Mobility trainers and accessibility researchers want blind people to explore a virtual room on foot, with the skill they already have: sweeping and tapping a white cane. They need a haptic virtual white cane controller worn at the waist. The wearer holds a shortened cane, feels walls, floor and furniture as resistance, feels surface texture in the hand, and hears the room.

When the virtual tip meets something, motion into it must stop while the way back stays free. The hand shouldn't bear the whole weight of the mechanism. A blow from the free hand, or loss of power, must free the cane.

Use is indoors and dry, with up to 20,000 taps in a ten-hour day. Two existing wireless trackers of 89 g must be carried, one on the cane and one on the headphones' 22 × 8 mm headband. Each has a 1/4-20 UNC thread in its foot and a recess for a 4 mm pin 14 mm away.

A university instrument workshop builds three a year. It can't pay for moulds, and one technician assembles them. The cost aim is €3,000 each, without trackers and headphones.

| Need | Target or limit |
|---|---|
| Sideways resistance, each way | 4.5 N m |
| Up and down resistance, each way | 6.01 N m |
| Resistance to a forward push | 15 N |
| Hand force survived anywhere | 20 N |
| Sideways movement | 55° each way |
| Vertical movement | 15° above level to 100° below |
| In and out movement | 550 mm |
| Drag when free | 0.15 N m sideways, 0.5 N in and out |
| Farthest moving part from the belt's front | 1.2 m |
| Waist | 800 to 900 mm |
| Worn mass with headset | 2.26 kg |
| Battery | 12 V, 10 h at 7.2 W |

**Design reasoning**

## Resisting without pushing

I start from the hand. 6.01 N m is 20 N at 300 mm, but the same 20 N can also come at full reach. With the layout below the cane's pivot gets 826 mm from the waist axes, so the overload is 20 × 0.826 = 16.5 N m. Everything in the load path has to face that figure.

Motors are the obvious way to make forces. A small one giving 0.1 N m needs 60:1 to hold 6 N m. Then 1 mN m of rotor friction becomes 0.06 N m at the cane, and the rotor's inertia counts 3,600 times. A wall never pushes anyone, so I use brakes. They are lighter and cheaper, and they can't throw the cane at the wearer. Each must block one direction only.

For the movement I hang a straight rail from the waist. It sweeps about an upright axis and swings about a level one, and a carriage runs along it. The cane's front end sits in a free two-axis gimbal on the carriage, 40 mm to the right of the rail. A telescopic arm would also give the stroke, but it needs several sliding sections, each with its own play.

The rail is a pultruded carbon tube, 10 mm square with an 8 mm bore, 950 mm long and 72 g. Aluminium of the same section weighs 127 g and bends more. At the clamp's edge 20 N gives 16 N m; over a section modulus of 126 mm³ that is 127 MPa. With a modulus of 120 GPa the tip still gives about 45 mm under 20 N, so a far wall feels springy. The wider rail called for at the end must stiffen it. Square matters: a round rail would let the carriage roll.

## Three brakes for three kinds of contact

**Sideways.** 4.5 N m on a 50 mm drum is 175 N in a cord. A plain shoe at a friction of 0.18 would need 1,000 N of pressure, and would block both ways. So I lay four and a half turns of 1.5 mm aramid cord slackly round the drum. A small solenoid rocks a lever whose ball-bearing shoe presses one end turn with about 7 N. The drum drags that turn along and the wrap tightens against the far anchor: 0.18 × 7 × e^(0.18 × 28.3) = 204 N, or 5.3 N m. Turned back, the wrap loosens. A second lever at the other end turn serves the other direction.

Free drag depends on the same exponent, so the drum's track stays smooth, and three grooved combs keep the turns apart. The draw screws leave 0.85 mm of slack, under 2° of sweep. The overload puts 640 N in the cord; its spliced eyes hold about 1.76 kN.

**Up and down.** The floor is touched most often, and a solenoid held on it would draw 3.4 W of a 7.2 W budget. A ratchet holds by shape instead. An 80-tooth wheel of module 0.6 sees 6.01 / 0.024 = 250 N, which at a tooth's tip bends it with 6 × 250 × 1.35 / (6 × 1.37²) = 180 MPa, and about 495 MPa at the overload. Case-hardened 16MnCr5, whose core alone yields near 600 MPa, takes that. Two hardened pawls each block one way, and a micro servo turns an eccentric that lifts both or drops one. The tooth force points at the pawl's pivot, so the servo works only against friction and a light spring. The price is a 4.5° step: at full reach the floor can be caught 65 mm late.

**Forward.** A solenoid pressing a pad straight on the rail gives 3.6 × 0.6 = 2 N. I put the pad on a pivoted arm, so that outward motion draws it in: 3.6 × 31 / (11.6 − 0.6 × 12) = 25 N of pressure, hence 15 N of drag. Inward motion only eases it, to 0.6 × 3.6 × 31 / (11.6 + 0.6 × 12) = 3.6 N of drag.

## Carrying it all on a belt

The sweep spindle is 10 mm steel in two flanged ball bearings, held by two decks 24 mm apart. The yoke with the ratchet hangs beneath. The decks screw to a 6.35 mm acetal base plate on the belt, backed by a 3 mm spine of 7075 aluminium. A harness takes the tipping load to the shoulders.

A laminated constant-force spring runs from an arm on the yoke to the rail. Its 6.3 N acts 231 mm out and gives about 1.4 N m with the rail level, which carries part of the weight; let go, the rail still sinks. Eleven leaves of 0.08 mm share the force, so each bends through only 193,000 × 0.08 / 20.5 = 753 MPa at every tap.

The carriage runs on three flanged aluminium rollers with needle bearings. Their hard case is roll: with the cane at a pitch stop and square to the rail, 20 N on the grip twists the carriage with an estimated 9.6 N m across a 10 mm rail.

Three sets a year rule out moulds, and the cost aim settles most of the rest. Decks, yoke sides, carriage plates and fork are laser-cut acetal, 4 to 8 mm thick. That asks for flat shapes joined by tenons and edge-tapped screws, with bearing and pivot holes reamed afterwards. Where centres must agree under load, as at pawls and swing bearings, I mill aluminium. Awkward light pieces such as the tray, holster and cane clamps are sintered nylon ordered from outside. Solenoids, servo, bearings, battery and voice coil are catalogue parts.

## Power, leads and letting go

The pack holds 12 V × 6 Ah = 72 Wh. All three solenoids, the voice coil's driver and the controller draw 0.84 + 0.9 + 0.045 = 1.79 A at most, under a 2 A fuse. The 5 V outlet feeds the servo. The cane's leads run in one retractile cord from a guide on the rail to the grip, so no loose length hangs between the two, and they part at a plug beside the rail's root.

A mushroom button on the left wing cuts the solenoids and voice coil; their springs let go. A timer then drives the servo to lift both pawls. If the supply fails, a 0.47 F capacitor gives the servo that last move.

I build the yoke on its side, pass its spindle through the lower deck, fit drum and cord, then close with the upper deck. Belt, board, rail, carriage and cane follow. For service, with its leads unplugged and the spring unhooked, the rail comes out by one cross screw and its clamp's cap, and a key resets the cord from behind.

## Where it stands against the brief

- Sideways 4.5 N m: to be tested. It holds from a friction of about 0.18 up.
- Vertical 6.01 N m: to be tested; the teeth have margin.
- Forward 15 N: to be tested. It needs a friction of 0.6 between rubber and carbon, and less than 0.96, where the pad wedges and may not let go: the rubber must be chosen between the two.
- Stop at contact, way back free: open. The floor's 65 mm and the far wall's 45 mm, with some 27 mm more from the cord's slack, need a finer ratchet, a stiffer rail and a cord set as close as the drag allows, or the buyer's leave. Wrap and pawls give way backward, but the pad's 3.6 N misses the 0.5 N for drag: the controller must drop its solenoid as soon as the hand draws back.
- 20 N anywhere: not met with the weaker tubes, and my weakest point. At 9.6 N m of roll I estimate 72 MPa of shear in the rail, against 60 to 80 for such tube, and the carriage plates are near yield too. The rail must be wider, not just thicker in the wall, its section worked out to bring that shear well below 60 MPa; rollers, carriage and clamp grow with it, which adds mass and eases the plates, whose stress must then be checked. None of this is in the model that follows yet, and no set may be built from it until it is. The swing's stop pin already fills the 6 mm of its pawl plate, and in 6061 its seat would be near yield, so that plate is of 7075 aluminium, with 1.8 times the yield.
- Sideways movement: met, 65° each way.
- Vertical movement: met by the mechanism, 18° above to 112° below, but past straight down the wearer's legs can be in the way: does the buyer need the last 10° there?
- In and out: met, 610 mm, but the carriage comes right in only with the cane swung about 45° aside, so that the grip clears the hip.
- Drag: to be tested. I expect up to 0.12 N m sideways at a friction of 0.3, and about 0.36 N along the rail; the stretched retractile cord's pull must be measured with that, and the cord made softer if they pass 0.5 N.
- Farthest moving part: met, about 1.1 m with the cane turned square at full reach.
- Waist: met, 700 to 990 mm.
- Mass: missed. I expect about 2.6 kg, 15% over; battery, headphones and trackers alone are 833 g. Half the pack, changed at midday, would save only about 180 of the 340 g, and the wider rail, its carriage and the larger pack that ten hours need add some back: will the buyer take a heavier set?
- Ten hours at 7.2 W: to be tested. The pack's rated 72 Wh just covers it, with nothing in reserve for ageing or losses: the pack must be larger, which adds mass.
- 20,000 taps a day: to be tested on the relief spring, the pawls and the hobby servo, which all work at every tap.
- Weight off the hand: met in part, as above; the hand's share at full reach must still be worked out.
- Release: to be tested. With 20 N at full reach on a pawl the servo needs an estimated 0.16 N m, above its 0.09 rating but under its stall torque of 0.27, or 0.21 on the capacitor. At 6.01 N m it needs only 0.16 × 6.01 / 16.5 = 0.06. For one short move 0.21 / 0.16 = 1.3 is enough, but the friction behind it is a guess: no one may wear a set until it has let go under the 20 N on the capacitor alone.
- Texture and sound: a 3 W voice coil on the cane and wireless headphones; the feel is to be tested.
- Trackers: met; each sits on a 1/4-inch screw and a locating pin.
- Cost: not costed; the parts list must be priced before release. Sheet parts, brakes in place of motors, and a hobby servo serve it.

design.py (build123d, millimetres) builds the pieces and their assembly, and ends with product, the parts list, where each made piece names the folder of its shop programs. Its other words: bodies: what moves as one, the first standing still; joins: how the copies of a body hold; joints: a tree, each at 0 in the pose drawn; stops: copies that meet at the end of a range; loops: pins that close a linkage; couples: gears, screws, belts and cables; followers: pushed along until they touch; springs: their two ends; cables: drawn only; order: each copy with the way it comes from, and how far; show: about six seconds of the product at work; stands: false if it is held, hung or bolted down; mounted: what a wall, door or bench holds; along: threaded on before the wire is fixed; bends: pressed aside as the other moves; yearly: how many are made in a year; spec: the ratings, loads, sizes and flows of such a product; drives: what moves each axis; tools: tool points with their payload. Part 1 of 5:

FILE: design.py
"""Waist-worn haptic white cane controller: three braked axes and a two-axis gimbal."""

from functools import cache
from math import acos, asin, atan, atan2, cos, degrees, hypot, radians, sin, tan

from build123d import *


# ---------------------------------------------------------------- axes and pose
# Heights of the waist unit count from the swing axis, x and y from the sweep axis.
SWEEP = 65  # each way
SWING_UP, SWING_DOWN = 18, 112
TRAVEL = 610
TEETH = 80
SWING_POSE = 180 / TEETH
YAW_POSE, PITCH_POSE, MOUNT_ROLL = 15, 0.5, 4
YAW_IN, YAW_OUT, PITCH_MOST = -2, 90.3, 50

# ---------------------------------------------------------------- stock and screws
THICK, THIN, WEBBING = 6, 4, 1
CLEARANCE = {2: 2.4, 2.5: 2.9, 3: 3.4, 4: 4.5, 6.35: 6.6}
PITCH = {2: 0.4, 2.5: 0.45, 3: 0.5, 4: 0.7, 5: 0.8, 6.35: 1.27, 16: 1}
PAN_HEAD = {2: (4, 1.6), 2.5: (5, 2.1), 3: (5.6, 2.4), 4: (8, 3.1)}  # ISO 7045
CAP_HEAD = {2: 3.8, 3: 5.5}  # ISO 4762
BUTTON_HEAD = {3: (5.7, 1.65), 5: (9.5, 2.75), 6.35: (11.1, 3.35)}  # ISO 7380, ASME B18.3
NUT = {2: (4, 1.6), 2.5: (5, 2), 3: (5.5, 2.4), 4: (7, 3.2)}  # ISO 4032
WASHER = {2.5: (2.7, 6, 0.5), 3: (3.2, 7, 0.5), 5: (5.3, 12, 1)}  # ISO 7089; the M5 is wider, to reach a bearing's inner ring
COUNTERSINK = 6.75  # for ISO 10642 M3
DRILL_BEYOND = 3  # pitches drilled past a blind thread
MAIN_BEARING = (8, 16, 5, 10.6)  # 688: bore, outside, width, inner ring
ROLLER_BEARING = (6, 10, 7)  # drawn cup needle bearing HK0607: bore, outside, width
NEEDLES, NEEDLE_D, NEEDLE_L, NEEDLE_CUP_WALL, NEEDLE_CUP_LIP, NEEDLE_CAGE = 12, 1.5, 4.8, 0.5, 6.6, (8.2, 6.9, 5.8)
SWEEP_BEARING, BEARING_FLANGE = (10, 19, 5, 12.6), (21, 1)  # F6800
CAM_BEARING, SHOE_BEARING = (15, 21, 4, 17), (3, 9, 2.5, 5)  # 6702 and MR93
LEAD_IN, SINTER_PLAY = 0.3, 0.5
TIGHT = 0.03  # a reamed seat is so much under the bearing or pin that is pressed in
CUP_TIGHT = 0.02  # R7, for a drawn cup in aluminium
DECK_SEAT, BLOCK_SEAT, ROLLER_SEAT = SWEEP_BEARING[1] - TIGHT, MAIN_BEARING[1] - TIGHT / 2, ROLLER_BEARING[1] - CUP_TIGHT
ABUTMENT, SWEEP_ABUTMENT = 10.4, 12.4  # bear on the inner ring alone, of a 688 and of a 6800
DOWEL, DOWEL_L = 3, 8  # ISO 8734
DOWEL_SEAT, DOWEL_SLIP = DOWEL - TIGHT, DOWEL + 0.02
SHOE_FIT = 0.006  # an m6 dowel in a bearing's bore

# ---------------------------------------------------------------- base plate and belt
PLATE_T, PLATE_FRONT, PLATE_HALF, TOWER_HALF = 6.35, -52, 38, 20
PLATE_BOTTOM, PLATE_SHOULDER, TOWER_FOOT = -25, 57, 68
WING_ANGLE, WING_RADIUS, WING = 25, 45, 46  # the radius is the plate's inner one
BELT_MID, BELT_W, LINING_W = 15, 50, 60
BELT_TOP = BELT_MID + LINING_W / 2
WING_OUTLINE = [(0, PLATE_BOTTOM), (4, PLATE_BOTTOM, 12), (WING, -15, 10), (WING, BELT_TOP + 2, 10), (24, BELT_TOP + 2, 15), (3, PLATE_SHOULDER, 10), (0, PLATE_SHOULDER)]
PLATE_WINDOWS = [(-3, 42, 26), (37, 22, 20)]  # behind the yoke: height of the middle, width, height
BELT_SCREWS_FRONT = [(y, z) for y in (-30, 30) for z in (-4, 26)]
BELT_SCREW_WING = (36, 22)  # along the wing, height
BINDING_POST, BINDING_HEAD, BINDING_HOLE = (5, 7), (10, 1.2), 5.2  # its flat head lies inside the belt, under the lining
# An aluminium spine on the tower takes 70% of the brakes' moment: 95 MPa at 6 N m, 260 with 20 N at full reach
SPINE_T, SPINE_FOOT, SPINE_WINDOWS = 3, 17, [PLATE_WINDOWS[1], (94, 22, 14)]
SPINE_SCREWS = [(y, z) for y in (-15, 15) for z in (23, 52)]
HIP_RADIUS, HIP_FLAT, BACK_RADIUS = 54, 94, 45
BELT_PAD_T = PAD_T = 6  # one foam sheet for the belt's lining and the shoulder pads
KEEPER_W, KEEPER_LEG, KEEPERS = 15, 20, [(2, 155), (4, 20)]  # loops over the battery leads: which flat, and how far along
TAB_W, TAB_ANGLE, TAB_Z, TAB_L, BELT_RING, RING_BAR = 25, 30, 12, 36, (32, 13, 1.5), 3  # a webbing tab with a ring on the right hip
# Side-release buckle for 50 mm webbing, on the left hip; places count from the joint of its halves
BUCKLE_AT, BUCKLE_W, BUCKLE_T, BUCKLE_SOCKET, BUCKLE_PLUG, BUCKLE_BAR, BUCKLE_SLOT = 18, 57, 10, 51, 27, 5, 4.6
FOLD_R, TAIL_FOLD, TAIL_KEEPER = 3, 80, (12, 1)  # 250 of spare webbing lie folded behind the buckle: waists of 700 to 990
BATTERY, BATTERY_OUTLETS = (85, 28, 145), (28, 8)
BATTERY_BOTTOM, BATTERY_ASIDE = -112, 25  # on the back of the belt, left of its middle
HOLSTER_WALL, HOLSTER_BACK, HOLSTER_H, HOLSTER_PLAY = 1.6, 6, 122, 0.4
HOLSTER_WINDOWS, HOLSTER_WINDOW_W = (5, 98), (76, 20)  # from and to; in its faces and in its ends, and by both widths in its floor
TONGUE_W, TONGUE_ROOT, BARB = 22, 2.6, 1.2  # a tongue is 25 long and opens at about 4 N
HOLSTER_SCREWS, HOLSTER_TOP = [(x, z) for x in (-20, 20) for z in (-3, 10)], 16

# Stop button, 16 mm with a 30 mm head, in a pod on the left wing under the free hand
POD_AT, POD_TOP, POD_H, POD_ROOM, POD_WALL, POD_PANEL, POD_BACK = 16, 50, 36, 23, 1.2, 2, 5.5
POD_SCREWS = [20, 41]  # heights
BUTTON_D, BUTTON_HOLE, BUTTON_COLLAR, BUTTON_THREAD, BUTTON_NUT = 16, 16.2, (20, 5), 9.5, 4
MUSHROOM, MUSHROOM_RISE, MUSHROOM_STEM, MUSHROOM_TRAVEL = (30, 14), 27, 13, 4
CONTACT_BLOCK, CONTACT_DEEP, CONTACT_TAB, CONTACT_TABS = (8.5, 17.8), 28, (2.8, 0.5, 6), (-6.7, 6.7)

# ---------------------------------------------------------------- harness
STRAP_W, STRAP_TILT, STRAP_HEADING = 38, 15, 130.5
LEFT_LEAN = 7
STRAP_BAR = (-28, 24, 165)  # middle of the left bar of the harness yoke
CHEST_RUN, SHOULDER_R, SHOULDER_FLAT, BLADE_R, LOIN_R, LOIN_ANGLE = 233, 50, 10, 80, 40, 25
STRAP_END = 20  # height at which it ends on the belt
PAD_W, PAD_FROM, PAD_CORNER = 56, 92, 15
ADJUSTER_AT, ADJUSTER_L, ADJUSTER_BARS = 74, 30, (4, 3)  # its middle bar, and the outer ones
WEAVE_ANGLE, WEAVE_R, STRAP_TAIL = 40, 8.5, 125  # both layers hump over the middle bar; the tail lets a strap out by 90
LOOP_R, LOOP_FLARE, LOOP_TAIL, LOOP_GAP = 3.2 + WEBBING / 2, 30, 25, 0.5
LAYER = WEBBING + LOOP_GAP
HANGER_W, HANGER_RISE, HANGER_LEAN, HANGER_R, HANGER_RUN, HANGER_LAP = 25, 17, 38, 15, 33, 20
HANGER_BAR_D, HANGER_FOOT = 6.3, (7, 7.5, 7)
HARNESS_YOKE_T, HARNESS_HUB, HARNESS_EYE = 4.5, (-10, 0, 169), (-4, 0, 176)
# A rib on each side of the hanger strap leads its pull straight into the wings, past the eye
HARNESS_RIB, HARNESS_RIB_Y, HARNESS_RIB_T = [(-21, 166), (6, 160), (7, 162.5), (1, 169), (-21, 168.5)], 15, 4

# ---------------------------------------------------------------- decks and capstan brake
DECK_Z, DECK_GAP = 75, 24
DECK_TOP = DECK_Z + THICK
UPPER_Z = DECK_TOP + DECK_GAP
UPPER_TOP = UPPER_Z + THICK
DRUM_MID = DECK_TOP + DECK_GAP / 2
DECK_BACK, DECK_LOBE, UPPER_NOSE = PLATE_FRONT + SPINE_T, 50, 26
DECK_HALF = [(DECK_BACK, 32.5, 3), (-27, 46, 12), (-27, 80, 4), (-4, 80, 6), (38, 63, 9), (27, 40, 5), (DECK_LOBE, 16, 30)]
UPPER_HALF = [(DECK_BACK, 32.5, 3), (-12, 37, 6), (-7, 45, 5), (14.5, 50.5, 6), (15.5, 32.5, 6), (UPPER_NOSE, 29, 5)]
WING_WINDOW = [(-2, 54, 3), (25, 50, 4), (30, 60, 4), (-2, 73, 4)]
LOBE_WINDOW = [(28, -22, 3), (42, -13, 6), (42, 13, 6), (28, 22, 3)]
REAR_WINDOW = [(-31, 6, 3), (-19, 6, 3), (-19, 19, 3), (-31, 19, 3)]  # on each side, in both decks
DECK_SCREWS, DECK_TAP = [-14, 0, 14], 11.5
HANGER_SCREWS = [-17, 17]
CABLE_HOLES, CABLE_SLOT = [(-40, -7), (-40, 7)], (12, 7)  # a lead passes with its plug on
DRUM_D, DRUM_W, DRUM_LIP_D, DRUM_LIP, DRUM_RIM, DRUM_WEB, DRUM_HUB, DRUM_BOSS = 50, 21, 54, 1.2, 2, 2.5, 17, 1
# A shoe presses the end of the wrap with 2.2 times its solenoid's pull, 7 N with the plunger 1 mm from home, and 28 radians of cord multiply that:
# 4.5 N m from a friction of 0.175 up. Released, 1 mN on the slack end drags with 0.007, 0.03 and 0.12 N m at a friction of 0.2, 0.25 and 0.3
CORD_D, CORD_PITCH, CORD_TURNS, CORD_PLAY = 1.5, 3, 4.5, 0.03  # the draw screws set the play: 0.85 of slack, under 2 degrees
CORD_R = (DRUM_D + CORD_D) / 2 + CORD_PLAY
CORD_END = CORD_PITCH * CORD_TURNS / 2  # the left end lies so far below the middle of the drum, and the right end above it
SHOE_ANGLE, SHOE_SPARE = 80, 0.7  # from straight ahead; the shoe meets the cord with travel to spare, for the lever's play and the braid's flattening
SHOE_R = (DRUM_D + SHOE_BEARING[1]) / 2 + CORD_D - SHOE_SPARE
SHOE_Z = CORD_END - CORD_PITCH * (90 - SHOE_ANGLE) / 360
# A comb beside each shoe and one behind the drum keep the turns apart; their grooves pass the cord's eye
COMB_ANGLE, COMB_D, COMB_ROOT, COMB_GROOVE, COMB_FINS, COMB_GAP = 50, 12, 6, 2, 17.5, 0.3
COMB_GROOVES, REAR_GROOVES = [[CORD_PITCH * turn / 360 - CORD_END for turn in range(90 + angle, int(360 * CORD_TURNS), 360)] for angle in (COMB_ANGLE, 180)]
COMB_R = (DRUM_D + COMB_D) / 2 + COMB_GAP
COMBS = [(COMB_R * cos(radians(angle)), COMB_R * sin(radians(angle))) for angle in (-COMB_ANGLE, COMB_ANGLE, 180)]
# Each end of the cord has a spliced eye, which keeps four fifths of its 2.2 kN; 20 N at full reach pull with 640 N
SPLICE_D, SPLICE_L, EYE_L = 2, 8, 8
# The eye lies round a pin in a forked anchor. A key turns its draw screw from behind, and a spring between post and anchor keeps the setting
ANCHOR_X, ANCHOR_POST_W, TENON_W, TENON_L, TENON_PLAY = -44, 12, 6, 5, 0.3
ANCHORS = [(ANCHOR_X, -CORD_R), (ANCHOR_X, CORD_R)]
ANCHOR, ANCHOR_TAP, ANCHOR_EYE, ANCHOR_FORK, ANCHOR_PIN_L = (19.5, 10.2, 6), 8.5, 15.5, (7.5, 3), 10
DRAW_SPRING_D, DRAW_SPRING_WIRE, DRAW_SPRING_COILS, DRAW_SPRING_FREE, DRAW_SPRING_L = 4.6, 0.6, 3, 7.5, 5.5  # each screw draws in 1.5 more
ANCHOR_FROM = ANCHOR_X + THIN / 2 + DRAW_SPRING_L
POST_TAP, SPIGOT_D, SPIGOT_L, SPIGOT_HOLE = 7.5, 5, 2, 5.1
LEVER_Y, LEVER_TAIL, LEVER_BORE, LEVER_T, LEVER_TAIL_T = 38, 16, 6, 10, 2  # the thin tail passes the plunger
LEVER_HUB_R, LEVER_NOSE_R, LEVER_TAIL_R = 5.5, 3.5, 3.2
LEVER_POSTS = [(0, -LEVER_Y), (0, LEVER_Y)]
POST_D, POST_COLLAR_D, LEVER_PLAY = 5.85, 9, 0.25
SLEEVE_L = (DECK_GAP - LEVER_T) / 2 - LEVER_PLAY  # and the collar of the post
PIN_D, PIN_SLOT = 2, 2.2  # a solid dowel, pressed into each plunger

# Open-frame pull solenoid
SOLENOID_L, SOLENOID_W, SOLENOID_H, SOLENOID_T = 30, 14, 16, 1.6
STROKE, PLUNGER_D, PLUNGER_EYE, PLUNGER_CLIP, CORE_END = 3, 5.5, 26, 21, -6
POLE_ANGLE, CORE_BORE = 45, 2.2  # plunger and core meet in a cone, which pulls from the start of the stroke
POLE_L = (PLUNGER_D - CORE_BORE) / 2 / tan(radians(POLE_ANGLE / 2))
SOLENOID_HOLES = [-7.5, 7.5]
SOLENOID_LEADS = [(-3.6, 9, 8), (-2.4, 9, 8)]
SOLENOID_Y = LEVER_Y + PLUNGER_EYE
SOLENOID_SCREWS = [(-LEVER_TAIL, side * SOLENOID_Y + y) for side in (-1, 1) for y in SOLENOID_HOLES]
LEVER_THROW = degrees(atan(STROKE / LEVER_TAIL))

# Spindle
FLANGE_Z, FLANGE_T, FLANGE_D = 70, 4, 25
FLANGE_SCREW_R = 9.5
FLANGE_DOWELS = [(-FLANGE_SCREW_R, 0), (FLANGE_SCREW_R, 0)]  # they centre the yoke and carry the brake's torque
SPINDLE_SHOULDER = DECK_TOP + BEARING_FLANGE[1] - SWEEP_BEARING[2] - FLANGE_Z
SPINDLE_L = UPPER_Z - BEARING_FLANGE[1] + SWEEP_BEARING[2] - 0.3 - FLANGE_Z
SPINDLE_TAP = 8
KEY_W, KEY_L, KEY_DEPTH, KEY_AT = 3, 20, 1.8, DRUM_MID - FLANGE_Z  # DIN 6885 A; 44 MPa on the hub at 4.5 N m
HUB_KEYWAY = 6.4  # from the axis; its width is JS9, without play

# Sweep stops: a nose on the yoke's top meets a rubber buffer, on a post that stands in both decks.
# 20 N at full reach press with 390 N: 125 MPa in the post and 13 MPa in the deck's hole
NOSE_W, NOSE_REACH, NOSE_FLARE = 10, 47, 5
SWEEP_STOP_R, SWEEP_STOP_D, SWEEP_STOP_HOLE, SWEEP_STOP_HEAD = 44, 6.9, 7, (10, 1.5)
BUFFER_D, BUFFER_L = 12, 12
SWEEP_STOP_ANGLE = radians(SWEEP) + asin((NOSE_W + BUFFER_D) / 2 / SWEEP_STOP_R)
SWEEP_STOPS = [(SWEEP_STOP_R * cos(SWEEP_STOP_ANGLE), way * SWEEP_STOP_R * sin(SWEEP_STOP_ANGLE)) for way in (-1, 1)]

# ---------------------------------------------------------------- electronics
TRAY_X, TRAY_L, TRAY_W, TRAY_H, TRAY_WALL, TRAY_BOSS = -15, 52, 62, 12, 1.6, 5
BOARD_L, BOARD_W, BOARD_T, BOARD_R = 48, 58, 1.6, 2
BOARD_HOLES, BOARD_HOLE_D = [(-20, -25), (-20, 25), (20, -25), (2, 25)], 2.7  # the last stands clear of the host's plug
BOARD_TOP = UPPER_TOP + TRAY_BOSS + BOARD_T
# JST PH sockets: middle on the board, and poles
SUPPLY_SOCKET, SERVO_SOCKET = ((-20, 15.5), 4), ((-20, -2.3), 3)
PAIR_SOCKETS = [(-20, -17.7), (-20, -10.5), (-20, 6), (8, -25.3), (-12, 25.3)]  # right solenoid, voice coil, radial solenoid, left solenoid, stop button
SOCKET_DEPTH, SOCKET_H, PLUG_H, POLE_PITCH = 4.5, 6, 8, 2
WIRE, LAY, SUPPLY_LEAD, LEAD_LOOP = 1, 28, 2.4, 145
MODULE_AT, MODULE = (13.5, 2), (17.8, 35.6)
USB_NOTCH = 13  # down to the board, for a micro-B plug of 10.6 x 8.5
# JST SM pair of four poles in the cane's leads, hanging beside the root of the rail
INLINE_AT, INLINE_TILT, INLINE, INLINE_PLUG, INLINE_PITCH = (52, -16, -10), 28, (6.5, 13, 14), 7, 2.5

# ---------------------------------------------------------------- yoke and ratchet brake
YOKE_HALF, YOKE_INNER, YOKE_BOTTOM = 27, 20, -15
TOP_T = 5
YOKE_TOP_Z = FLANGE_Z - TOP_T
SIDE_TOP = FLANGE_Z + 1.5  # leaves an edge over the top row of screws
ARM_Z = 38.5
WALL_Z = ARM_Z + THICK / 2
SIDE_OUTLINE = [(-13.5, YOKE_BOTTOM, 2), (YOKE_HALF, YOKE_BOTTOM, 2), (YOKE_HALF, 28, 6), (40, 33, 3), (40, 44, 3), (YOKE_HALF, 50, 6), (YOKE_HALF, SIDE_TOP),
                (-YOKE_HALF, SIDE_TOP), (-YOKE_HALF, 30, 2), (-35, 30, 4), (-35, 19, 4), (-13.5, 19, 2)]
BLOCK_SCREWS = [(x, z) for x in (-9, 9, 22) for z in (-9, 9)]
TOP_SCREWS = [-20, 0, 20]
BLOCK_DOWELS, TOP_DOWELS, DOWEL_IN, DOWEL_SEAT_DEPTH = [(15.5, -9), (15.5, 9)], [-10, 10], 4.5, 6  # they line up bearings, pawls and cam
WALL_X = YOKE_HALF - THICK / 2
WALL_SCREWS = [44.8, 58]
ARM_SIDE_SCREW, ARM_ROOT_SCREWS = 35, [-5, 5]
SIDE_SCREWS = [*BLOCK_SCREWS, *[(x, YOKE_TOP_Z + TOP_T / 2) for x in TOP_SCREWS], *[(x, z) for x in (-WALL_X, WALL_X) for z in WALL_SCREWS], (ARM_SIDE_SCREW, ARM_Z)]
SIDE_DOWELS = [*BLOCK_DOWELS, *[(x, YOKE_TOP_Z + TOP_T / 2) for x in TOP_DOWELS]]
TIE_HOLE = (-29.5, 24.5)
YOKE_TIE = (-34.3, 6)  # middle and inner length of the tie
EDGE_TAP, SERVO_PLATE_TAP = 7, 8.5
BLOCK_OUTLINE = [(-13, -13, 2), (YOKE_HALF, -13, 2), (YOKE_HALF, 13, 2), (-13, 13, 2)]
PAWL_PLATE_OUTLINE = [(-13, -13, 2), (YOKE_HALF, -13, 2), (YOKE_HALF, 28, 4), (11, 40, 4), (-11, 40, 4), (-24.5, 29, 4), (-24.5, 18, 3), (-13, 18, 4.5)]
PAWL_PLATE_WINDOW = ((0, 23), 17)  # middle and diameter
BLOCK_RELIEF = 13
BLOCK_FACE = YOKE_INNER - THICK
MODULE_M, PRESSURE_ANGLE, WHEEL_W, WHEEL_Y = 0.6, 20, 6, 7
WHEEL_TIP, WHEEL_ROOT = MODULE_M * (TEETH / 2 + 1), MODULE_M * (TEETH / 2 - 1.25)
WHEEL_SCREW_R, WHEEL_SCREW_ANGLES = 10.5, [30, 90, 150]
WHEEL_WINDOW_R, WHEEL_WINDOW_W, WHEEL_WINDOW_ANGLES = 14.5, 10, (190, 305)
STOP_R, STOP_D, STOP_SLOT = 17.5, 4, 4.6
# The tooth's force points at the pawl's pivot, so lifting it takes friction only: 0.67 N m at 6 N m on the rail.
# The servo gives most as the nose leaves the tooth: 0.06 N m, and 0.16 with 20 N at full reach; it stalls at 0.27, and at 0.21 on the capacitor
PAWL_PIVOT, PAWL_BORE, PAWL_T, PAWL_BOSS, PAWL_THROW = (19, 25), 5.05, 5.8, 5, 4.9
PAWL_GAP_ANGLE, PAWL_TIP_R = 90 - 3 * 360 / TEETH, 23.85
PAWL_Y, PAWL_STOP_UP = BLOCK_FACE - THICK / 2, 11.5  # a dropped pawl rests on a pin so far up its tail, 0.2 clear of the cam
CAM_Z, CAM_OFF, CAM_TURN, CAM_T, CAM_Y, CAM_BORE, CAM_SOCKET = 48, 2.3, 84, 5, 8.5, 4.72, 2.5  # an eccentric in a ball bearing
CAM_R, CAM_SEAT, CAM_FLANGE = CAM_BEARING[1] / 2, CAM_BEARING[0] + 0.05, (16.8, 0.8)
CAM_REACH = (PAWL_PIVOT[0] - CAM_OFF * sin(radians(CAM_TURN)), CAM_Z + CAM_OFF * cos(radians(CAM_TURN)) - PAWL_PIVOT[1])
PAWL_LIFT = degrees(asin(PAWL_PIVOT[0] / hypot(*CAM_REACH)) - atan2(*CAM_REACH))  # one pawl rises so far while the other drops
TAIL_BACK, TAIL_TOP = 15.5, 55.5
PAWL_SPRING_Z, PAWL_SPRING_D, PAWL_SPRING_WIRE, SEAT_D, PAWL_SEAT = 51, 4, 0.35, 4.2, 2
PAWL_SPRING_COILS, PAWL_SPRING_FREE = 9, 15
SPRING_PLUG, SPRING_PLUG_IN = (5, 5), 3.5  # the spring goes in through the wall, and a set screw shuts it in
PAWL_SPRING_FROM, PAWL_SPRING_TO = TAIL_BACK - PAWL_SEAT, YOKE_HALF - SPRING_PLUG_IN
SERVO_CASE, SERVO_EARS, SERVO_HOLES, SERVO_AXIS = (22.8, 12.2, 6.8, 16.9), (32.3, 2.5), 27.8, 6.1  # micro servo
SERVO_COLLAR, SERVO_SPLINE, SERVO_TAP = (11.6, 4), (4.8, 3), 4.5
SERVO_TIP = SERVO_CASE[2] + SERVO_COLLAR[1] + SERVO_SPLINE[1]
SERVO_Y = CAM_Y + CAM_SOCKET - SERVO_TIP  # underside of its ears
SERVO_MID = CAM_Z + SERVO_AXIS - SERVO_CASE[0] / 2
SERVO_SCREWS = [(0, SERVO_MID - SERVO_HOLES / 2), (0, SERVO_MID + SERVO_HOLES / 2)]
SERVO_PLATE_SCREWS = [(-16, SERVO_Y - THICK / 2), (16, SERVO_Y - THICK / 2)]
SERVO_LEAD_HOLE, SERVO_LEAD_SLOT = (-11.5, sum(WALL_SCREWS) / 2), (11, 6.5)  # y and z in the back wall; the plug passes

# ---------------------------------------------------------------- spring arm
ARM_FROM = YOKE_HALF - THICK
ARM_STEPS = [53, (81, 9), 81, (-85.5, 9), 155]
ARM_W, ARM_ROOT, ARM_TAPER = 20, 19, 50
ARM_SLOT = (35, 142)
SPOOL_AT, SPOOL_DROP = 86, 24  # along the top of the arm, and under it
SPOOL_CORE, SPOOL_D, SPOOL_W, SPOOL_CHEEK, SPOOL_BORE = 23, 35, 19.4, 1.5, 5.1
SPOOL_HOLES, SPOOL_HOLE_R, SPOOL_HOLE_D = 6, 7.1, 5.5
BRACKET_L, BRACKET_W, BRACKET_BASE, BRACKET_CHEEK, BRACKET_BOLTS = 35, 25, 5, 2.5, [-12, 12]
BRACKET_ARCS, BRACKET_ARC_R, BRACKET_ARC_W = [(145, 65), (235, 65)], 13, 3  # windows: from, through
# The spring flexes at every tap of the cane, so many thin leaves, wound together, share its force
LEAVES, LEAF_T, LEAF_L, LEAF_NATURAL_D = 11, 0.08, 570, 20.5
STRIP_W, STRIP_T = 16, LEAVES * LEAF_T
COIL_TURNS, COIL_PITCH = 5, STRIP_T + 0.03  # and a quarter turn on the core
COIL_D = SPOOL_CORE + 2 * COIL_TURNS * COIL_PITCH  # under the outermost turn
STRIP_EYE_L, STRIP_EYE_T, LINK_R, LINK_WIRE = 8, 1.5, 4.5, 1  # its reinforced end swivels on a ring, so it is never bent back

# ---------------------------------------------------------------- rail
RAIL, RAIL_BORE, RAIL_DROP, RAIL_FROM, RAIL_L = 10, 8, 11, -14, 950
CLAMP_BACK, CLAMP_FRONT, CLAMP_BOTTOM, CLAMP_TOP, CLAMP_HUMP, CAP_T = -17.5, 26, -23.5, 2, 15, 3
CLAMP_GAP, ROOT_PLUG = 0.5, (7.94, 1.2, 60)  # the cap stays clear of the clamp, so all of its screws' pull squeezes the rail, whose wall a bonded tube backs
CLAMP_T = WHEEL_Y + RAIL / 2 - CLAMP_GAP
CROSS_X, CROSS_HOLE = -3, 3.2  # a screw in the clamp's lower flank passes through rail and tube, behind the bending load
CLAMP_SCREWS, ACCESS_D = [(-10, -19.5), (21, -19.5), (-13.5, -2), (21, -2)], 6.2  # the upper two are reached through the yoke's side
SHAFT_HALF, SHAFT_PRESS, SHAFT_BORE = 19, 8.03, 4
RAIL_FIT, CHANNEL_W = 10.2, 10.15  # the slit collar of the guide; the channel of the clamp, for a tube of 9.9 to 10.1
GUIDE_X, GUIDE_L, GUIDE_EYE, GUIDE_EYE_D, GUIDE_SCREW_Z = 102, 7, -22, 6.5, 9.5
GUIDE_TIE_AT, GUIDE_TONGUE, GUIDE_LIP = -6, (7, 4, 2), 1.5  # a tie clamps the cane's cord on a tongue behind the eye
BLOCK_FROM, BLOCK_L, BLOCK_W, BLOCK_H, TIES = 168, 44, 14, 10, [6, 14]
HOOK_T, HOOK_W, HOOK_Z, HOOK_IN, HOOK_R, HOOK_RISE, HOOK_SCREW, HOOK_PIN_HOLE = 1.5, 12, 3, 12, 2, 14, 7, 3.2
CAP_FACE, END_CAP_D, END_CAP_FLANGE, END_CAP_L = 923, 24, 5, 16
RAIL_PLUG_D, RAIL_PLUG_L, RAIL_PLUG_TAP = 7.8, 16, 8  # bonded in the rail's bore

# ---------------------------------------------------------------- carriage and radial brake
CARRIAGE_X, CARRIAGE_GAP = 703, 16
# Treads and flanges take the roll of the carriage. Each roller runs on two needle bearings, between two thrust washers
ROLLER_D, ROLLER_FLANGE_D, ROLLER_GROOVE, ROLLER_L, ROLLER_BEARING_SUNK, ROLLER_SHIM = 12, 16, 10.2, 14.7, 0.2, (14, 6.2, 0.5)
ROLLER_OFF, ROLLER_SPAN, ROLLER_RIM = (RAIL + ROLLER_D) / 2, 33, 8.5
ROLLERS = [(0, ROLLER_OFF), (-ROLLER_SPAN, -ROLLER_OFF), (ROLLER_SPAN, -ROLLER_OFF)]
# The needles run in grease on shafting of 60 HRC, ground to h6. A spigot at each end stands in the plate, so that the screws take no side load
AXLE_D, AXLE_SPIGOT_D, AXLE_SPIGOT, AXLE_EDGE, AXLE_THREAD, AXLE_TAP = ROLLER_BEARING[0], 4.5, THIN - 0.1, 0.1, 3, 7
AXLE_HOLE, AXLE_SLOT = 4.6, (5.1, 4.7)  # the slot gives room to set the left roller
CARRIAGE_EDGE, CARRIAGE_CORNER = -55.5, 10
CARRIAGE_WINDOWS = [((0, -7.5), 24, 12), ((10.5, -32), 20.5, 9.5)]
CARRIAGE_SLOT = (-10.5, 25)
CARRIAGE_SPACER, BRAKE_SOLENOID = (-19.5, -28.5), (15, -47.5)
BRAKE_PIN = (BRAKE_SOLENOID[0] - PLUNGER_EYE, BRAKE_SOLENOID[1])
# The pad meets the rail 11.6 ahead of the pivot and 12 beside it, and the plunger pulls on an arm of 31. So the drag draws the pad in, but wedges it only above a friction of 0.96:
# the 3.6 N that the solenoid has over its spring hold 15 N from a friction of 0.6 up, and up to 1.0 that spring lets go under the same 15 N
BRAKE_PIVOT, BRAKE_PIVOT_D, BRAKE_BORE, BRAKE_BOSS, BRAKE_THROW = (-21, -17), 2.5, 2.6, 3.4, 5.6
PAD_SCREWS = [(-10, -12), (0, -12)]
PAD_SPACER, PAD_GAP = (4, 2.2), 0.5  # released; the full throw squeezes the pad by 0.6
PAD_MIDDLE, PAD_L, PAD_BACK, PAD_AHEAD, PAD_R = -5.5, 21, -17, 11, 23

# ---------------------------------------------------------------- gimbal
GIMBAL_SKEW, GIMBAL_ASIDE = 30, 13  # the gimbal's middle, along the slanted edge from the rear roller
STANDOFF_L, FORK_T = 16, 8
STANDOFFS = [(10, -21.5), (10, 21.5), (28, 0)]  # from the upright pivot toward the bow of the fork, and height
MOUNT_FACE = FORK_T / 2 + STANDOFF_L + THICK
MOUNT_WINDOW = (6, 9)  # place and diameter
MOUNT_SCREWS = [(b, z) for b in (-3, 15) for z in (-(CARRIAGE_GAP + THIN) / 2, (CARRIAGE_GAP + THIN) / 2)]
T_SLOT, T_SLOT_NUT, T_SLOT_NUT_AT = (2.8, 8.5), (5.2, 2.8), 4.2  # the mount's screws pull on nuts in the carriage plates
MOUNT_TENON, MORTISE, MORTISE_PLAY = (8, 5), (8.2, 4.4), 0.05  # a tenon on each plate, between its screws, locates the mount and takes the hand's upright load
RING_D, RING_BORE, RING_FLAT, RING_TOP, RING_BOSS = 35, 27, 17, 19, 7
RING_CORNER = 1.6  # at the roots of its bosses
FORK_BORE, FORK_END, FORK_BOSS, PIVOT_PLAY = 40, 25, 9, 0.3
PIVOT_D, PIVOT_BORE, PIVOT_THREAD, PIVOT_HEAD = 4, 4.05, (3, 4.5), (6, 2)  # 210 N each with 20 N on the grip at a stop
FERRULE_FLAT_END = -7
FERRULE_FLAT, FERRULE_NOSE, FERRULE_BACK, FERRULE_SPIGOT, FERRULE_SPIGOT_D = 5, 13, 16, 25, 11.2
FERRULE_BORE, FERRULE_BORE_L = 8.5, 30

# ---------------------------------------------------------------- cane; places count back from the gimbal
CANE_L, CANE_D, CANE_WALL = 570, 12.7, 0.7
GRIP_FROM, GRIP_D = 342, (17, 22)
EXCITER_AT, EXCITER_PLATE, EXCITER_Z = 272, (50, 32, 2), 11
EXCITER_TAGS = [(28.5, -2, 12), (28.5, 2, 12)]
SLEEVE_AT, SLEEVE_LEN, SLEEVE_BORE = 280, 18, 12.3  # the grip is stretched over the shaft, and the sleeve shrunk on it
LEADS_Z = CANE_D / 2 + 0.6  # the voice coil's leads lie on the shaft, under sleeve and saddle
# A retractile cord of four cores spans from the rail's guide to the grip: 2 m of it close to 104 and reach 900. A sleeve holds its end, where both pairs are soldered on
SPIRAL_CORD, SPIRAL_R, SPIRAL_TURNS = 2.6, 8, 40
GRIP_SLEEVE_AT, GRIP_SLEEVE_R, GRIP_SLEEVE_WALL, GRIP_LEADS_Z = 450, 9.6, 0.7, -11.3
TRACKER_CLAMP_AT, TRACKER_AT, BRACKET_Z, TRACKER_BRACKET_T, TRACKER_BRACKET_W = 210, 157, 11.5, 2, 16
CANE_CLAMP_D, CANE_CLAMP_L, CANE_FIT, SLIT = 19, 12, 12.8, 1.6
TRACKER_PIN, TRACKER_PIN_D = 14, 4  # from the 1/4-20 UNC foot to its locating recess
# The tracker's skin from its foot to its crown: radius and height between two horns, and on a horn
TRACKER_RINGS = [(26, 0, 26, 0), (32, 2, 33, 2), (35.5, 6, 39, 8), (37, 11, 44, 19), (36.5, 15, 47, 30), (34.5, 18, 47.5, 37), (31, 20, 44, 40),
                 (27, 20.5, 39, 36), (23, 21, 34, 26.5), (20, 21, 28, 22.5), (17, 21.3, 22, 21.5), (14, 21.5, 16, 21.5)]
HORN_TOP, HORN_FOOT = 12, 34  # degrees to each side of a horn's middle
SENSORS, SENSOR_WINDOW = [(3, 0), (9, 0), (3, 60), (5, 54), (5, 66), (7, 60)], (5, 0.6)  # dimples in each third: which ring, and degrees round it
HEAD_AT, HEAD_TURN, HEAD_TILT, CLIP_WEDGE = (-224, 0, 486), 12, 21, 16
BAND_W, BAND_T, BAND_TOP, BAND_FLAT, BAND_R, BAND_ARC = 22, 8, 101, 26, 68, 78
BAND_NOTCHES, BAND_NOTCH = [14, 17], (1.2, 8, 0.6)  # of the size adjustment, degrees up from each end of the band
CUSHION_Y, CUSHION_D, CUSHION_T, CUP_D, CUP_T = 60, 86, 22, 72, 24
CLIP_L, CLIP_T, CLIP_JAW, CLIP_ROOT, CLIP_PLAY, CLIP_NIP = 30, 9, 1.6, 3, 0.15, 0.3
CLIP_SCREWS, CLIP_LEG, CLIP_KEEPER = [-15, 15], 7.4, (40, 11, 3)  # a keeper is screwed on under the headband
CLIP_PAD, CLIP_PAD_Y, CLIP_PAD_SEAT = (16, 6, 1.5), 11, 1  # foam that takes up the play

UP, DOWN = (Align.CENTER, Align.CENTER, Align.MIN), (Align.CENTER, Align.CENTER, Align.MAX)
X, Y, Z = Vector(1, 0, 0), Vector(0, 1, 0), Vector(0, 0, 1)
HALF_TURNS = [Rot(0, 0, 0), Rot(0, 0, 180)]


# ================================================================ modelling aids
def polar(r, angle):
    return r * cos(radians(angle)), r * sin(radians(angle))


def on(point, way):
    """A place on a face; way points out of the material."""
    return Location(Plane(origin=point, z_dir=way))


def on_top(points, z):
    return [Pos(x, y, z) for x, y in points]


def side(y):
    """Stands a flat piece upright along the rail, its underside at y and its top toward -y."""
    return Pos(0, y, 0) * Rot(90, 0, 0)


def across(x):
    """Stands a flat piece upright across the rail, its underside at x and its top toward +x."""
    return Location(Plane.YZ.offset(x))


def spot(place, *point):
    return (place * Pos(*point)).position


def outline(corners):
    """A polygon through (x, y) or (x, y, corner radius)."""
    with BuildSketch() as shape:
        Polygon(*[corner[:2] for corner in corners], align=None)
        for x, y, *radius in corners:
            if radius:
                fillet(shape.vertices().sort_by_distance((x, y, 0))[0], radius[0])
    return shape.sketch


def both_sides(half):
    return [(x, -y, *r) for x, y, *r in half] + half[::-1]


def link(r, end, end_r):
    """A round of radius r about the origin and a smaller one about end, with their tangents."""
    turn, off = degrees(atan2(end[1], end[0])), degrees(acos((r - end_r) / hypot(*end)))
    with BuildSketch() as shape:
        Circle(r)
        with Locations(end):
            Circle(end_r)
        Polygon(polar(r, turn - off), *[Vector(*end) + Vector(*polar(end_r, turn + way * off)) for way in (-1, 1)], polar(r, turn + off), align=None)
    return shape.sketch


def trail(steps, start=Location()):
    """The places along a strip's middle line. A step is a length, or (angle to the left, radius)."""
    places = [start]
    for step in steps:
        if isinstance(step, tuple):
            centre = step[1] if step[0] > 0 else -step[1]
            places.append(places[-1] * Pos(0, centre) * Rot(0, 0, step[0]) * Pos(0, -centre))
        else:
            places.append(places[-1] * Pos(step, 0))
    return places


def band(steps, thickness, start=Location()):
    """The edge view of a bent strip."""
    places = trail(steps, start)
    with BuildSketch() as shape:
        with BuildLine():
            for off in (-thickness / 2, thickness / 2):
                for step, a, b in zip(steps, places, places[1:]):
                    if isinstance(step, tuple):
                        middle = trail([(step[0] / 2, step[1])], a)[1]
                        ThreePointArc(spot(a, 0, off), spot(middle, 0, off), spot(b, 0, off))
                    else:
                        Line(spot(a, 0, off), spot(b, 0, off))
            for end in (places[0], places[-1]):
                Line(spot(end, 0, -thickness / 2), spot(end, 0, thickness / 2))
        make_face()
    return shape.sketch


def inside(steps, by):
    """The steps of a strip that lies to the left of another."""
    return [(s[0], s[1] - by) if isinstance(s, tuple) else s for s in steps]


def mirrored(steps):
    return [(-s[0], s[1]) if isinstance(s, tuple) else s for s in steps]


def backward(steps):
    return mirrored(steps)[::-1]


def holes(places, d, depth):
    with Locations(*places):
        Cylinder(d / 2, depth, align=DOWN, mode=Mode.SUBTRACT)


def drilled(places, d, depth):
    """Blind holes that end in the drill's point."""
    holes(places, d, depth)
    with Locations(*[place * Pos(0, 0, -depth) for place in places]):
        Cone(0, d / 2, d / 2 / tan(radians(59)), align=DOWN, mode=Mode.SUBTRACT)


def tapped(places, size, depth):
    drilled(places, size - PITCH[size], depth + DRILL_BEYOND * PITCH[size])
    holes(places, size, depth)


def countersunk(places, depth):
    holes(places, CLEARANCE[3], depth)
    with Locations(*places):
        Cone(1, COUNTERSINK / 2, COUNTERSINK / 2 - 1, align=DOWN, mode=Mode.SUBTRACT)


def seats(places, d, depth):
    """Reamed or bored holes with a lead-in."""
    holes(places, d, depth)
    with Locations(*places):
        Cone(d / 2, d / 2 + LEAD_IN, LEAD_IN, align=DOWN, mode=Mode.SUBTRACT)


def hexagon(places, flats, depth):
    with BuildSketch(*[Plane(place) for place in places]) as pocket:
        RegularPolygon(flats / 2, 6, major_radius=False)
    extrude(pocket.sketch, amount=-depth, mode=Mode.SUBTRACT)


def turned(profile):
    """The half section (radius, z) of a round piece, ready to revolve about Z."""
    return Plane.XZ * outline(profile)


def sleeve(outer, bore, length, edge=0):
    with BuildPart() as part:
        Cylinder(outer / 2, length, align=UP)
        Cylinder(bore / 2, length, align=UP, mode=Mode.SUBTRACT)
        if edge:
            chamfer([e for e in part.edges().filter_by(GeomType.CIRCLE) if e.radius > (outer + bore) / 4], edge)
    return part.part


# ================================================================ standard parts
def shank(size, length, z=0):
    revolve(turned([(0, z), (size / 2, z), (size / 2, 0.12 * size - length), (0.38 * size, -length), (0, -length)]), Axis.Z)


@cache
def make_pan_screw(size, length):
    head, high = PAN_HEAD[size]
    with BuildPart() as screw:
        Cylinder(head / 2, high, align=UP)
        fillet(screw.edges().sort_by(Axis.Z)[-1], 0.55 * high)
        with Locations((0, 0, high)):
            for turn in (0, 90):
                Box(0.52 * head, 0.13 * head, 0.55 * high, rotation=(0, 0, turn), align=DOWN, mode=Mode.SUBTRACT)
        shank(size, length)
    return screw.part


@cache
def make_cap_screw(size, length):
    with BuildPart() as screw:
        Cylinder(CAP_HEAD[size] / 2, size, align=UP)
        chamfer(screw.edges().sort_by(Axis.Z)[-1], 0.1 * size)
        hexagon([Pos(0, 0, size)], 0.8 * size, 0.55 * size)
        shank(size, length)
    return screw.part

@cache
def make_button_screw(size, length):
    head, high = BUTTON_HEAD[size]
    with BuildPart() as screw:
        revolve(turned([(0, 0), (head / 2, 0), (head / 2, 0.3 * high, 1), (0.25 * head, high, 2), (0, high)]), Axis.Z)
        hexagon([Pos(0, 0, high)], 0.6 * size, 0.6 * high)
        shank(size, length)
    return screw.part


@cache
def make_flat_screw(length):
    with BuildPart() as screw:
        Cone(1.5, 3.36, 1.86, align=DOWN)
        hexagon([Pos()], 2, 1.3)
        shank(3, length, -1.86)
    return screw.part


def make_hexagon_bolt(size, length):
    with BuildPart() as bolt:
        with BuildSketch():
            RegularPolygon(NUT[size][0] / 2, 6, major_radius=False)
        extrude(amount=0.7 * size)
        shank(size, length)
    return bolt.part


def make_set_screw(size, length):
    with BuildPart() as screw:
        shank(size, length)
        hexagon([Pos()], size / 2, 0.65 * size)
    return screw.part


@cache
def make_shoulder_screw(d, length, size, thread, head):
    with BuildPart() as screw:
        Cylinder(d / 2 - 0.01, length, align=UP)
        with Locations((0, 0, length)):
            Cylinder(head[0] / 2, head[1], align=UP)
        chamfer(screw.edges().sort_by(Axis.Z)[-1], 0.3)
        hexagon([Pos(0, 0, length + head[1])], d / 2, head[1] / 2)
        shank(size, thread)
    return screw.part


@cache
def make_nut(size):
    with BuildPart() as nut:
        with BuildSketch():
            RegularPolygon(NUT[size][0] / 2, 6, major_radius=False)
            Circle(size / 2, mode=Mode.SUBTRACT)
        extrude(amount=NUT[size][1])
    return nut.part


def make_wing_nut():
    with BuildPart() as nut:
        Cone(4, 3.2, 5.2, align=UP)
        for way in (-1, 1):
            extrude(Plane.XZ * outline([(2.6 * way, 1.8), (10 * way, 6.5, 2), (9 * way, 10.4, 2), (5.5 * way, 10.4, 1), (2.6 * way, 5)]), amount=0.8, both=True)
        holes([Pos(0, 0, 5.2)], 4, 5.2)
    return nut.part


@cache
def make_washer(size):
    bore, outer, thick = WASHER[size]
    return sleeve(outer, bore, thick)


@cache
def make_dowel(d, length):
    with BuildPart() as dowel:
        Cylinder(d / 2, length, align=UP)
        chamfer(dowel.edges().filter_by(GeomType.CIRCLE), d / 10)
    return dowel.part


def make_binding_post():
    with BuildPart() as post:
        Cylinder(BINDING_HEAD[0] / 2, BINDING_HEAD[1], align=DOWN)
        fillet(post.edges().sort_by(Axis.Z)[0], 0.9)
        Cylinder(BINDING_POST[0] / 2, BINDING_POST[1], align=UP)
        holes([Pos(0, 0, BINDING_POST[1])], 4, BINDING_POST[1])
        with Locations((0, 0, -BINDING_HEAD[1])):
            Box(6, 1, 0.6, align=UP, mode=Mode.SUBTRACT)
    return post.part


def make_link_ring():
    with BuildPart() as ring:
        Torus(LINK_R, LINK_WIRE / 2)
    return ring.part


def make_insert(size, length):
    with BuildPart() as insert:
        Cylinder((size + 1) / 2, length, align=DOWN)
        holes([Pos()], size, length)
    return insert.part


def make_standoff():
    with BuildPart() as standoff:
        with BuildSketch():
            RegularPolygon(NUT[3][0] / 2, 6, major_radius=False)
            Circle(1.5, mode=Mode.SUBTRACT)
        extrude(amount=STANDOFF_L)
    return standoff.part


def make_key():
    with BuildPart() as key:
        with BuildSketch():
            SlotOverall(KEY_L, KEY_W)
        extrude(amount=KEY_W)
    return key.part


def make_inner_ring(bearing, tight=0):
    with BuildPart() as ring:
        add(sleeve(bearing[3], bearing[0] - tight, bearing[2]))
        chamfer(ring.edges().filter_by(GeomType.CIRCLE).sort_by(SortBy.RADIUS)[:2], 0.2)
    return ring.part


def make_outer_ring(bearing, flange=None):
    with BuildPart() as ring:
        Cylinder(bearing[1] / 2, bearing[2], align=UP)
        chamfer(ring.edges().filter_by(GeomType.CIRCLE), 0.2)
        if flange:
            with Locations((0, 0, bearing[2])):
                Cylinder(flange[0] / 2, flange[1], align=DOWN)
        holes([Pos(0, 0, bearing[2])], bearing[3] + 0.2, bearing[2])
    return ring.part


def make_needle_cup():
    _, outer, width = ROLLER_BEARING
    with BuildPart() as cup:
        Cylinder(outer / 2, width)
        fillet(cup.edges().filter_by(GeomType.CIRCLE), 0.8 * NEEDLE_CUP_WALL)
        Cylinder(outer / 2 - NEEDLE_CUP_WALL, width - 2 * NEEDLE_CUP_WALL, mode=Mode.SUBTRACT)
        Cylinder(NEEDLE_CUP_LIP / 2, width, mode=Mode.SUBTRACT)
    return cup.part


def make_needle_cage():
    outer, bore, width = NEEDLE_CAGE
    with BuildPart() as cage:
        Cylinder(outer / 2, width)
        Cylinder(bore / 2, width, mode=Mode.SUBTRACT)
        with PolarLocations((AXLE_D + NEEDLE_D) / 2, NEEDLES):
            Cylinder(NEEDLE_D / 2 - 0.01, NEEDLE_L)
    return cage.part


def make_cable_tie():
    with BuildPart() as tie:
        with BuildSketch(Plane.YZ):
            loop = [(RAIL / 2, -RAIL / 2), (BLOCK_W / 2 - 1, RAIL / 2), (BLOCK_W / 2 - 1, RAIL / 2 + BLOCK_H - 1)]
            add(outline([(-y - 1, z - 1, 1) for y, z in loop[:1]] + [(y + 1, z - 1, 1) for y, z in loop[:1]] + [(BLOCK_W / 2, RAIL / 2), (BLOCK_W / 2, RAIL / 2 + BLOCK_H, 1), (-BLOCK_W / 2, RAIL / 2 + BLOCK_H, 1), (-BLOCK_W / 2, RAIL / 2)]))
            add(outline(loop + [(-y, z) for y, z in loop[::-1]]), mode=Mode.SUBTRACT)
        extrude(amount=1.8, both=True)
        with Locations((0, -BLOCK_W / 2 - 1.5, RAIL / 2 + 2)):
            Box(5.5, 3, 5)
    return tie.part


def make_standoff_tie():
    """Drawn tight on five flats, and over the leads that lie on the sixth."""
    flat = NUT[3][0] / 2
    with BuildPart() as tie:
        with BuildSketch():
            for off, mode in ((1, Mode.ADD), (0, Mode.SUBTRACT)):
                corner, top = (flat + off) / cos(radians(30)), flat + WIRE + 0.1 + off
                half = [(corner / 2, -flat - off, off + 0.05), (corner, 0, off + 0.05), (corner - top * tan(radians(30)), top, off + 0.05)]
                add(outline(half + [(-x, y, r) for x, y, r in half[::-1]]), mode=mode)
        extrude(amount=1.25, both=True)
        with Locations(Rot(0, 0, 30) * Pos(flat + 2.2, 0)):
            Box(3.6, 4.5, 4.5)
    return tie.part


def make_lead_tie(length, width):
    with BuildPart() as tie:
        with BuildSketch():
            RectangleRounded(length + 2, width + 2, 1.1)
            RectangleRounded(length, width, 0.1, mode=Mode.SUBTRACT)
        extrude(amount=1.25, both=True)
        with Locations((0, -width / 2 - 2.2)):
            Box(4.5, 3.6, 4.5)
    return tie.part


# ================================================================ bought units
def make_solenoid_frame():
    with BuildPart() as frame:
        with BuildSketch(Plane.XZ):
            with Locations((0, SOLENOID_H / 2)):
                RectangleRounded(SOLENOID_L, SOLENOID_H, 1)
                Rectangle(SOLENOID_L - 2 * SOLENOID_T, SOLENOID_H - 2 * SOLENOID_T, mode=Mode.SUBTRACT)
        extrude(amount=SOLENOID_W / 2, both=True)
        with Locations(on((-SOLENOID_L / 2, 0, SOLENOID_H / 2), X)):
            Cylinder(PLUNGER_D / 2, SOLENOID_L / 2 + CORE_END, align=UP)  # fixed core
            Cylinder(6, 1, align=DOWN)
            Cylinder(CORE_BORE / 2, SOLENOID_L, mode=Mode.SUBTRACT)
        with Locations(on((CORE_END, 0, SOLENOID_H / 2), X)):
            Cone(CORE_BORE / 2, PLUNGER_D / 2, POLE_L, align=DOWN, mode=Mode.SUBTRACT)
        holes([on((SOLENOID_L / 2, 0, SOLENOID_H / 2), X)], PLUNGER_D + 0.2, SOLENOID_T)
        holes([*on_top([(x, 0) for x in SOLENOID_HOLES], SOLENOID_T), Pos(0, 0, SOLENOID_H)], 3, SOLENOID_T)
    return frame.part


def make_solenoid_coil():
    length = SOLENOID_L - 2 * SOLENOID_T
    with BuildPart() as coil:
        with Locations(Location((0, 0, SOLENOID_H / 2), (0, 90, 0))):
            Cylinder(6, length)
            with Locations((0, 0, 0.5 - length / 2), (0, 0, length / 2 - 0.5)):
                Box(SOLENOID_H - 2 * SOLENOID_T, SOLENOID_W - 0.5, 1)
            Cylinder(PLUNGER_D / 2 + 0.1, length, mode=Mode.SUBTRACT)
        with Locations(*[on(lead, Y) for lead in SOLENOID_LEADS]):
            Cylinder(0.5, 4, align=DOWN)
    return coil.part


def make_solenoid_plunger():
    nut, face, r = -SOLENOID_L / 2 - 1, CORE_END + STROKE, PLUNGER_D / 2
    with BuildPart() as plunger:
        with BuildSketch(Plane.XY.offset(SOLENOID_H / 2)):
            Polygon((nut - 2.5, 0), (PLUNGER_EYE + 3, 0), (PLUNGER_EYE + 3, r), (PLUNGER_CLIP + 0.6, r), (PLUNGER_CLIP + 0.6, 4), (PLUNGER_CLIP, 4), (PLUNGER_CLIP, r),
                    (face, r), (face - POLE_L, CORE_BORE / 2), (face - POLE_L, 1), (nut, 1), (nut, 2.5), (nut - 2.5, 2.5), align=None)
        revolve(axis=Axis((0, 0, SOLENOID_H / 2), X))
        holes([Pos(PLUNGER_EYE, 0, SOLENOID_H)], PIN_D - TIGHT, SOLENOID_H)
    return plunger.part


def make_solenoid_spring():
    return sleeve(7, 6.2, PLUNGER_CLIP - SOLENOID_L / 2)


def make_servo_case():
    length, width, above, below = SERVO_CASE
    middle = SERVO_AXIS - length / 2
    with BuildPart() as case:
        with Locations((middle, 0, -below)):
            Box(length, width, above + below, align=UP)
        fillet(case.edges().filter_by(Axis.Z), 0.6)
        with BuildSketch():
            with Locations((middle, 0)):
                RectangleRounded(SERVO_EARS[0], width, 1)
                with Locations((-SERVO_HOLES / 2, 0), (SERVO_HOLES / 2, 0)):
                    Circle(1.1, mode=Mode.SUBTRACT)
        extrude(amount=SERVO_EARS[1])
        with Locations((0, 0, above)):
            Cylinder(SERVO_COLLAR[0] / 2, SERVO_COLLAR[1], align=UP)
            with Locations((-6.6, 0)):
                Cylinder(2.8, SERVO_COLLAR[1], align=UP)
        holes([Pos(0, 0, above + SERVO_COLLAR[1])], SERVO_SPLINE[0] + 0.2, 2)
    return case.part


def make_servo_output():
    with BuildPart() as output:
        with Locations((0, 0, SERVO_TIP)):
            Cylinder(SERVO_SPLINE[0] / 2, SERVO_SPLINE[1] + 2, align=DOWN)
        holes([Pos(0, 0, SERVO_TIP)], 2, SERVO_TAP)
    return output.part


def make_tracker():
    """Three horns on a round foot; one of them stands over the locating recess."""
    def horn(turn):
        off = abs(turn % 120 - 60)
        return (1 + cos(radians(180 * min(max((off - HORN_TOP) / (HORN_FOOT - HORN_TOP), 0), 1)))) / 2

    def skin_point(turn, r, z, horn_r, horn_z):
        return Vector(*polar(r + (horn_r - r) * horn(turn), turn), z + (horn_z - z) * horn(turn))

    def ring(*row):
        points = [skin_point(turn, *row) for turn in range(0, 360, 6)]
        return Wire(Edge.make_spline(points, periodic=True, parameters=list(range(len(points) + 1))))

    crown = TRACKER_RINGS[-1][1]
    with BuildPart() as tracker:
        add(Solid.make_loft([ring(*row) for row in TRACKER_RINGS]))
        skin = tracker.faces().sort_by(SortBy.AREA)[-1]
        sensors = [skin_point(third + turn, *TRACKER_RINGS[k]) for third in (0, 120, 240) for k, turn in SENSORS]
        holes([on(point + skin.normal_at(point), skin.normal_at(point)) for point in sensors], SENSOR_WINDOW[0], SENSOR_WINDOW[1] + 1)
        with BuildSketch(Plane.XY.offset(crown)) as button:
            RegularPolygon(10, 3, rotation=180)
            fillet(button.vertices(), 2)
        extrude(amount=0.6)
        holes([on((0, 0, 0), -Z)], 6.35, 8)  # 1/4-20 UNC
        holes([on((-TRACKER_PIN, 0, 0), -Z)], 4.2, 5)
    return tracker.part


def make_exciter_foot():
    with BuildPart() as foot:
        revolve(turned([(0, 0), (13, 0), (13, 2), (11, 2), (19, 9), (19, 10), (0, 10)]), Axis.Z)
    return foot.part


def make_exciter_magnet():
    with BuildPart() as magnet:
        revolve(turned([(0, 10), (23, 10), (24.5, 11), (24.5, 14, 0.8), (17, 14), (17, 22, 1.5), (3, 22), (3, 21), (0, 21)]), Axis.Z)
        holes([Pos(*polar(21, turn), 14) for turn in range(0, 360, 30)], 2.6, 4)
        with Locations(*EXCITER_TAGS):
            Box(5, 2.4, 0.6, align=(Align.MAX, Align.CENTER, Align.CENTER))
    return magnet.part


def make_grip():
    length = CANE_L - GRIP_FROM
    with BuildPart() as grip:
        revolve(turned([(SLEEVE_BORE / 2, 0), (GRIP_D[0] / 2, 0, 1), (GRIP_D[1] / 2, length + 4, 3), (0, length + 4), (0, length), (SLEEVE_BORE / 2, length)]), Axis.Z)
    return grip.part


def make_lead_sleeve():
    with BuildPart() as shrunk:
        with BuildSketch(Plane.YZ):
            Circle(CANE_D / 2 + 0.5)
            with Locations((0, LEADS_Z - 0.5)):
                RectangleRounded(2 * WIRE + 1.2, WIRE + 2.2, 1)
                Rectangle(2 * WIRE + 0.2, WIRE + 1.2, mode=Mode.SUBTRACT)
            Circle(SLEEVE_BORE / 2, mode=Mode.SUBTRACT)
        extrude(amount=-SLEEVE_LEN)
    return shrunk.part


def make_grip_sleeve():
    room = SPIRAL_CORD + 0.2
    with BuildPart() as shrunk:
        with BuildSketch(Plane.YZ):
            Circle(GRIP_SLEEVE_R + GRIP_SLEEVE_WALL)
            with Locations((0, GRIP_LEADS_Z + 0.5)):
                RectangleRounded(room + 2 * GRIP_SLEEVE_WALL, room + 1 + 2 * GRIP_SLEEVE_WALL, 1.2)
                Rectangle(room, room + 1, mode=Mode.SUBTRACT)
            Circle(GRIP_SLEEVE_R, mode=Mode.SUBTRACT)
        extrude(amount=-SLEEVE_LEN)
    return shrunk.part


def make_thumb_screw():
    with BuildPart() as screw:
        with BuildSketch(Plane.XY.offset(4)):
            Circle(8.5)
            with PolarLocations(10, 6):
                Circle(3, mode=Mode.SUBTRACT)
        extrude(amount=5)
        Cylinder(5, 4, align=UP)
        shank(4, 6)
    return screw.part


def make_headband():
    half = [(-BAND_ARC, BAND_R)]
    start = trail([BAND_FLAT, *half], Pos(0, BAND_TOP))[-1] * Rot(0, 0, 180)
    with BuildPart() as headband:
        extrude(Plane.YZ * band([(BAND_ARC, BAND_R), 2 * BAND_FLAT, (BAND_ARC, BAND_R)], BAND_T, start), amount=BAND_W / 2, both=True)
        fillet(headband.edges().filter_by(lambda e: abs(abs(e.center().X) - BAND_W / 2) < 0.01 and e.length > BAND_T + 1), 3)
        with Locations(*[turn * across(0) * trail([(angle, BAND_R)], start)[-1] * on((0, -BAND_T / 2, 0), -Y) for turn in HALF_TURNS for angle in BAND_NOTCHES]):
            Box(BAND_NOTCH[1], BAND_NOTCH[0], BAND_NOTCH[2], align=DOWN, mode=Mode.SUBTRACT)
        for way in (-1, 1):  # the stems that carry the cups
            with Locations((0, way * start.position.X, CUP_D / 2 - 6)):
                Cylinder(3.5, start.position.Y + 3 - CUP_D / 2 + 6, align=UP)
    return headband.part


def make_ear_cup():
    stem = trail([BAND_FLAT, (-BAND_ARC, BAND_R)])[-1].position.X - CUSHION_Y - CUSHION_T
    with BuildPart() as cup:
        revolve(turned([(0, 0), (CUP_D / 2, 0), (CUP_D / 2, 9), (CUP_D / 2 - 1, 9), (CUP_D / 2 - 1, 9.8), (CUP_D / 2 - 0.3, 9.8), (CUP_D / 2 - 5, CUP_T, 3), (27, CUP_T), (27, CUP_T - 0.6), (26, CUP_T - 0.6), (26, CUP_T), (0, CUP_T)]), Axis.Z)
        holes([on((0, CUP_D / 2, stem), Y)], 7, 6)
    return cup.part


def make_ear_cushion():
    with BuildPart() as cushion:
        revolve(turned([(24, 0, 9), (CUSHION_D / 2, 0, 10), (CUSHION_D / 2, CUSHION_T, 10), (0, CUSHION_T), (0, CUSHION_T - 4), (24, CUSHION_T - 4)]), Axis.Z)
    return cushion.part


def make_battery():
    with BuildPart() as battery:
        Box(*BATTERY, align=UP)
        fillet(battery.edges().filter_by(Axis.Z), 3)
        holes([Pos(BATTERY_OUTLETS[0], 0, BATTERY[2])], 5.5, 10)  # 12 V, barrel 5.5 x 2.1
        with Locations((BATTERY_OUTLETS[1], 0, BATTERY[2])):
            Box(12, 4.5, 10, align=DOWN, mode=Mode.SUBTRACT)  # 5 V, USB A
        with Locations((-20, 0, BATTERY[2])):
            Box(13, 8, 2, align=UP)  # its own switch
    return battery.part
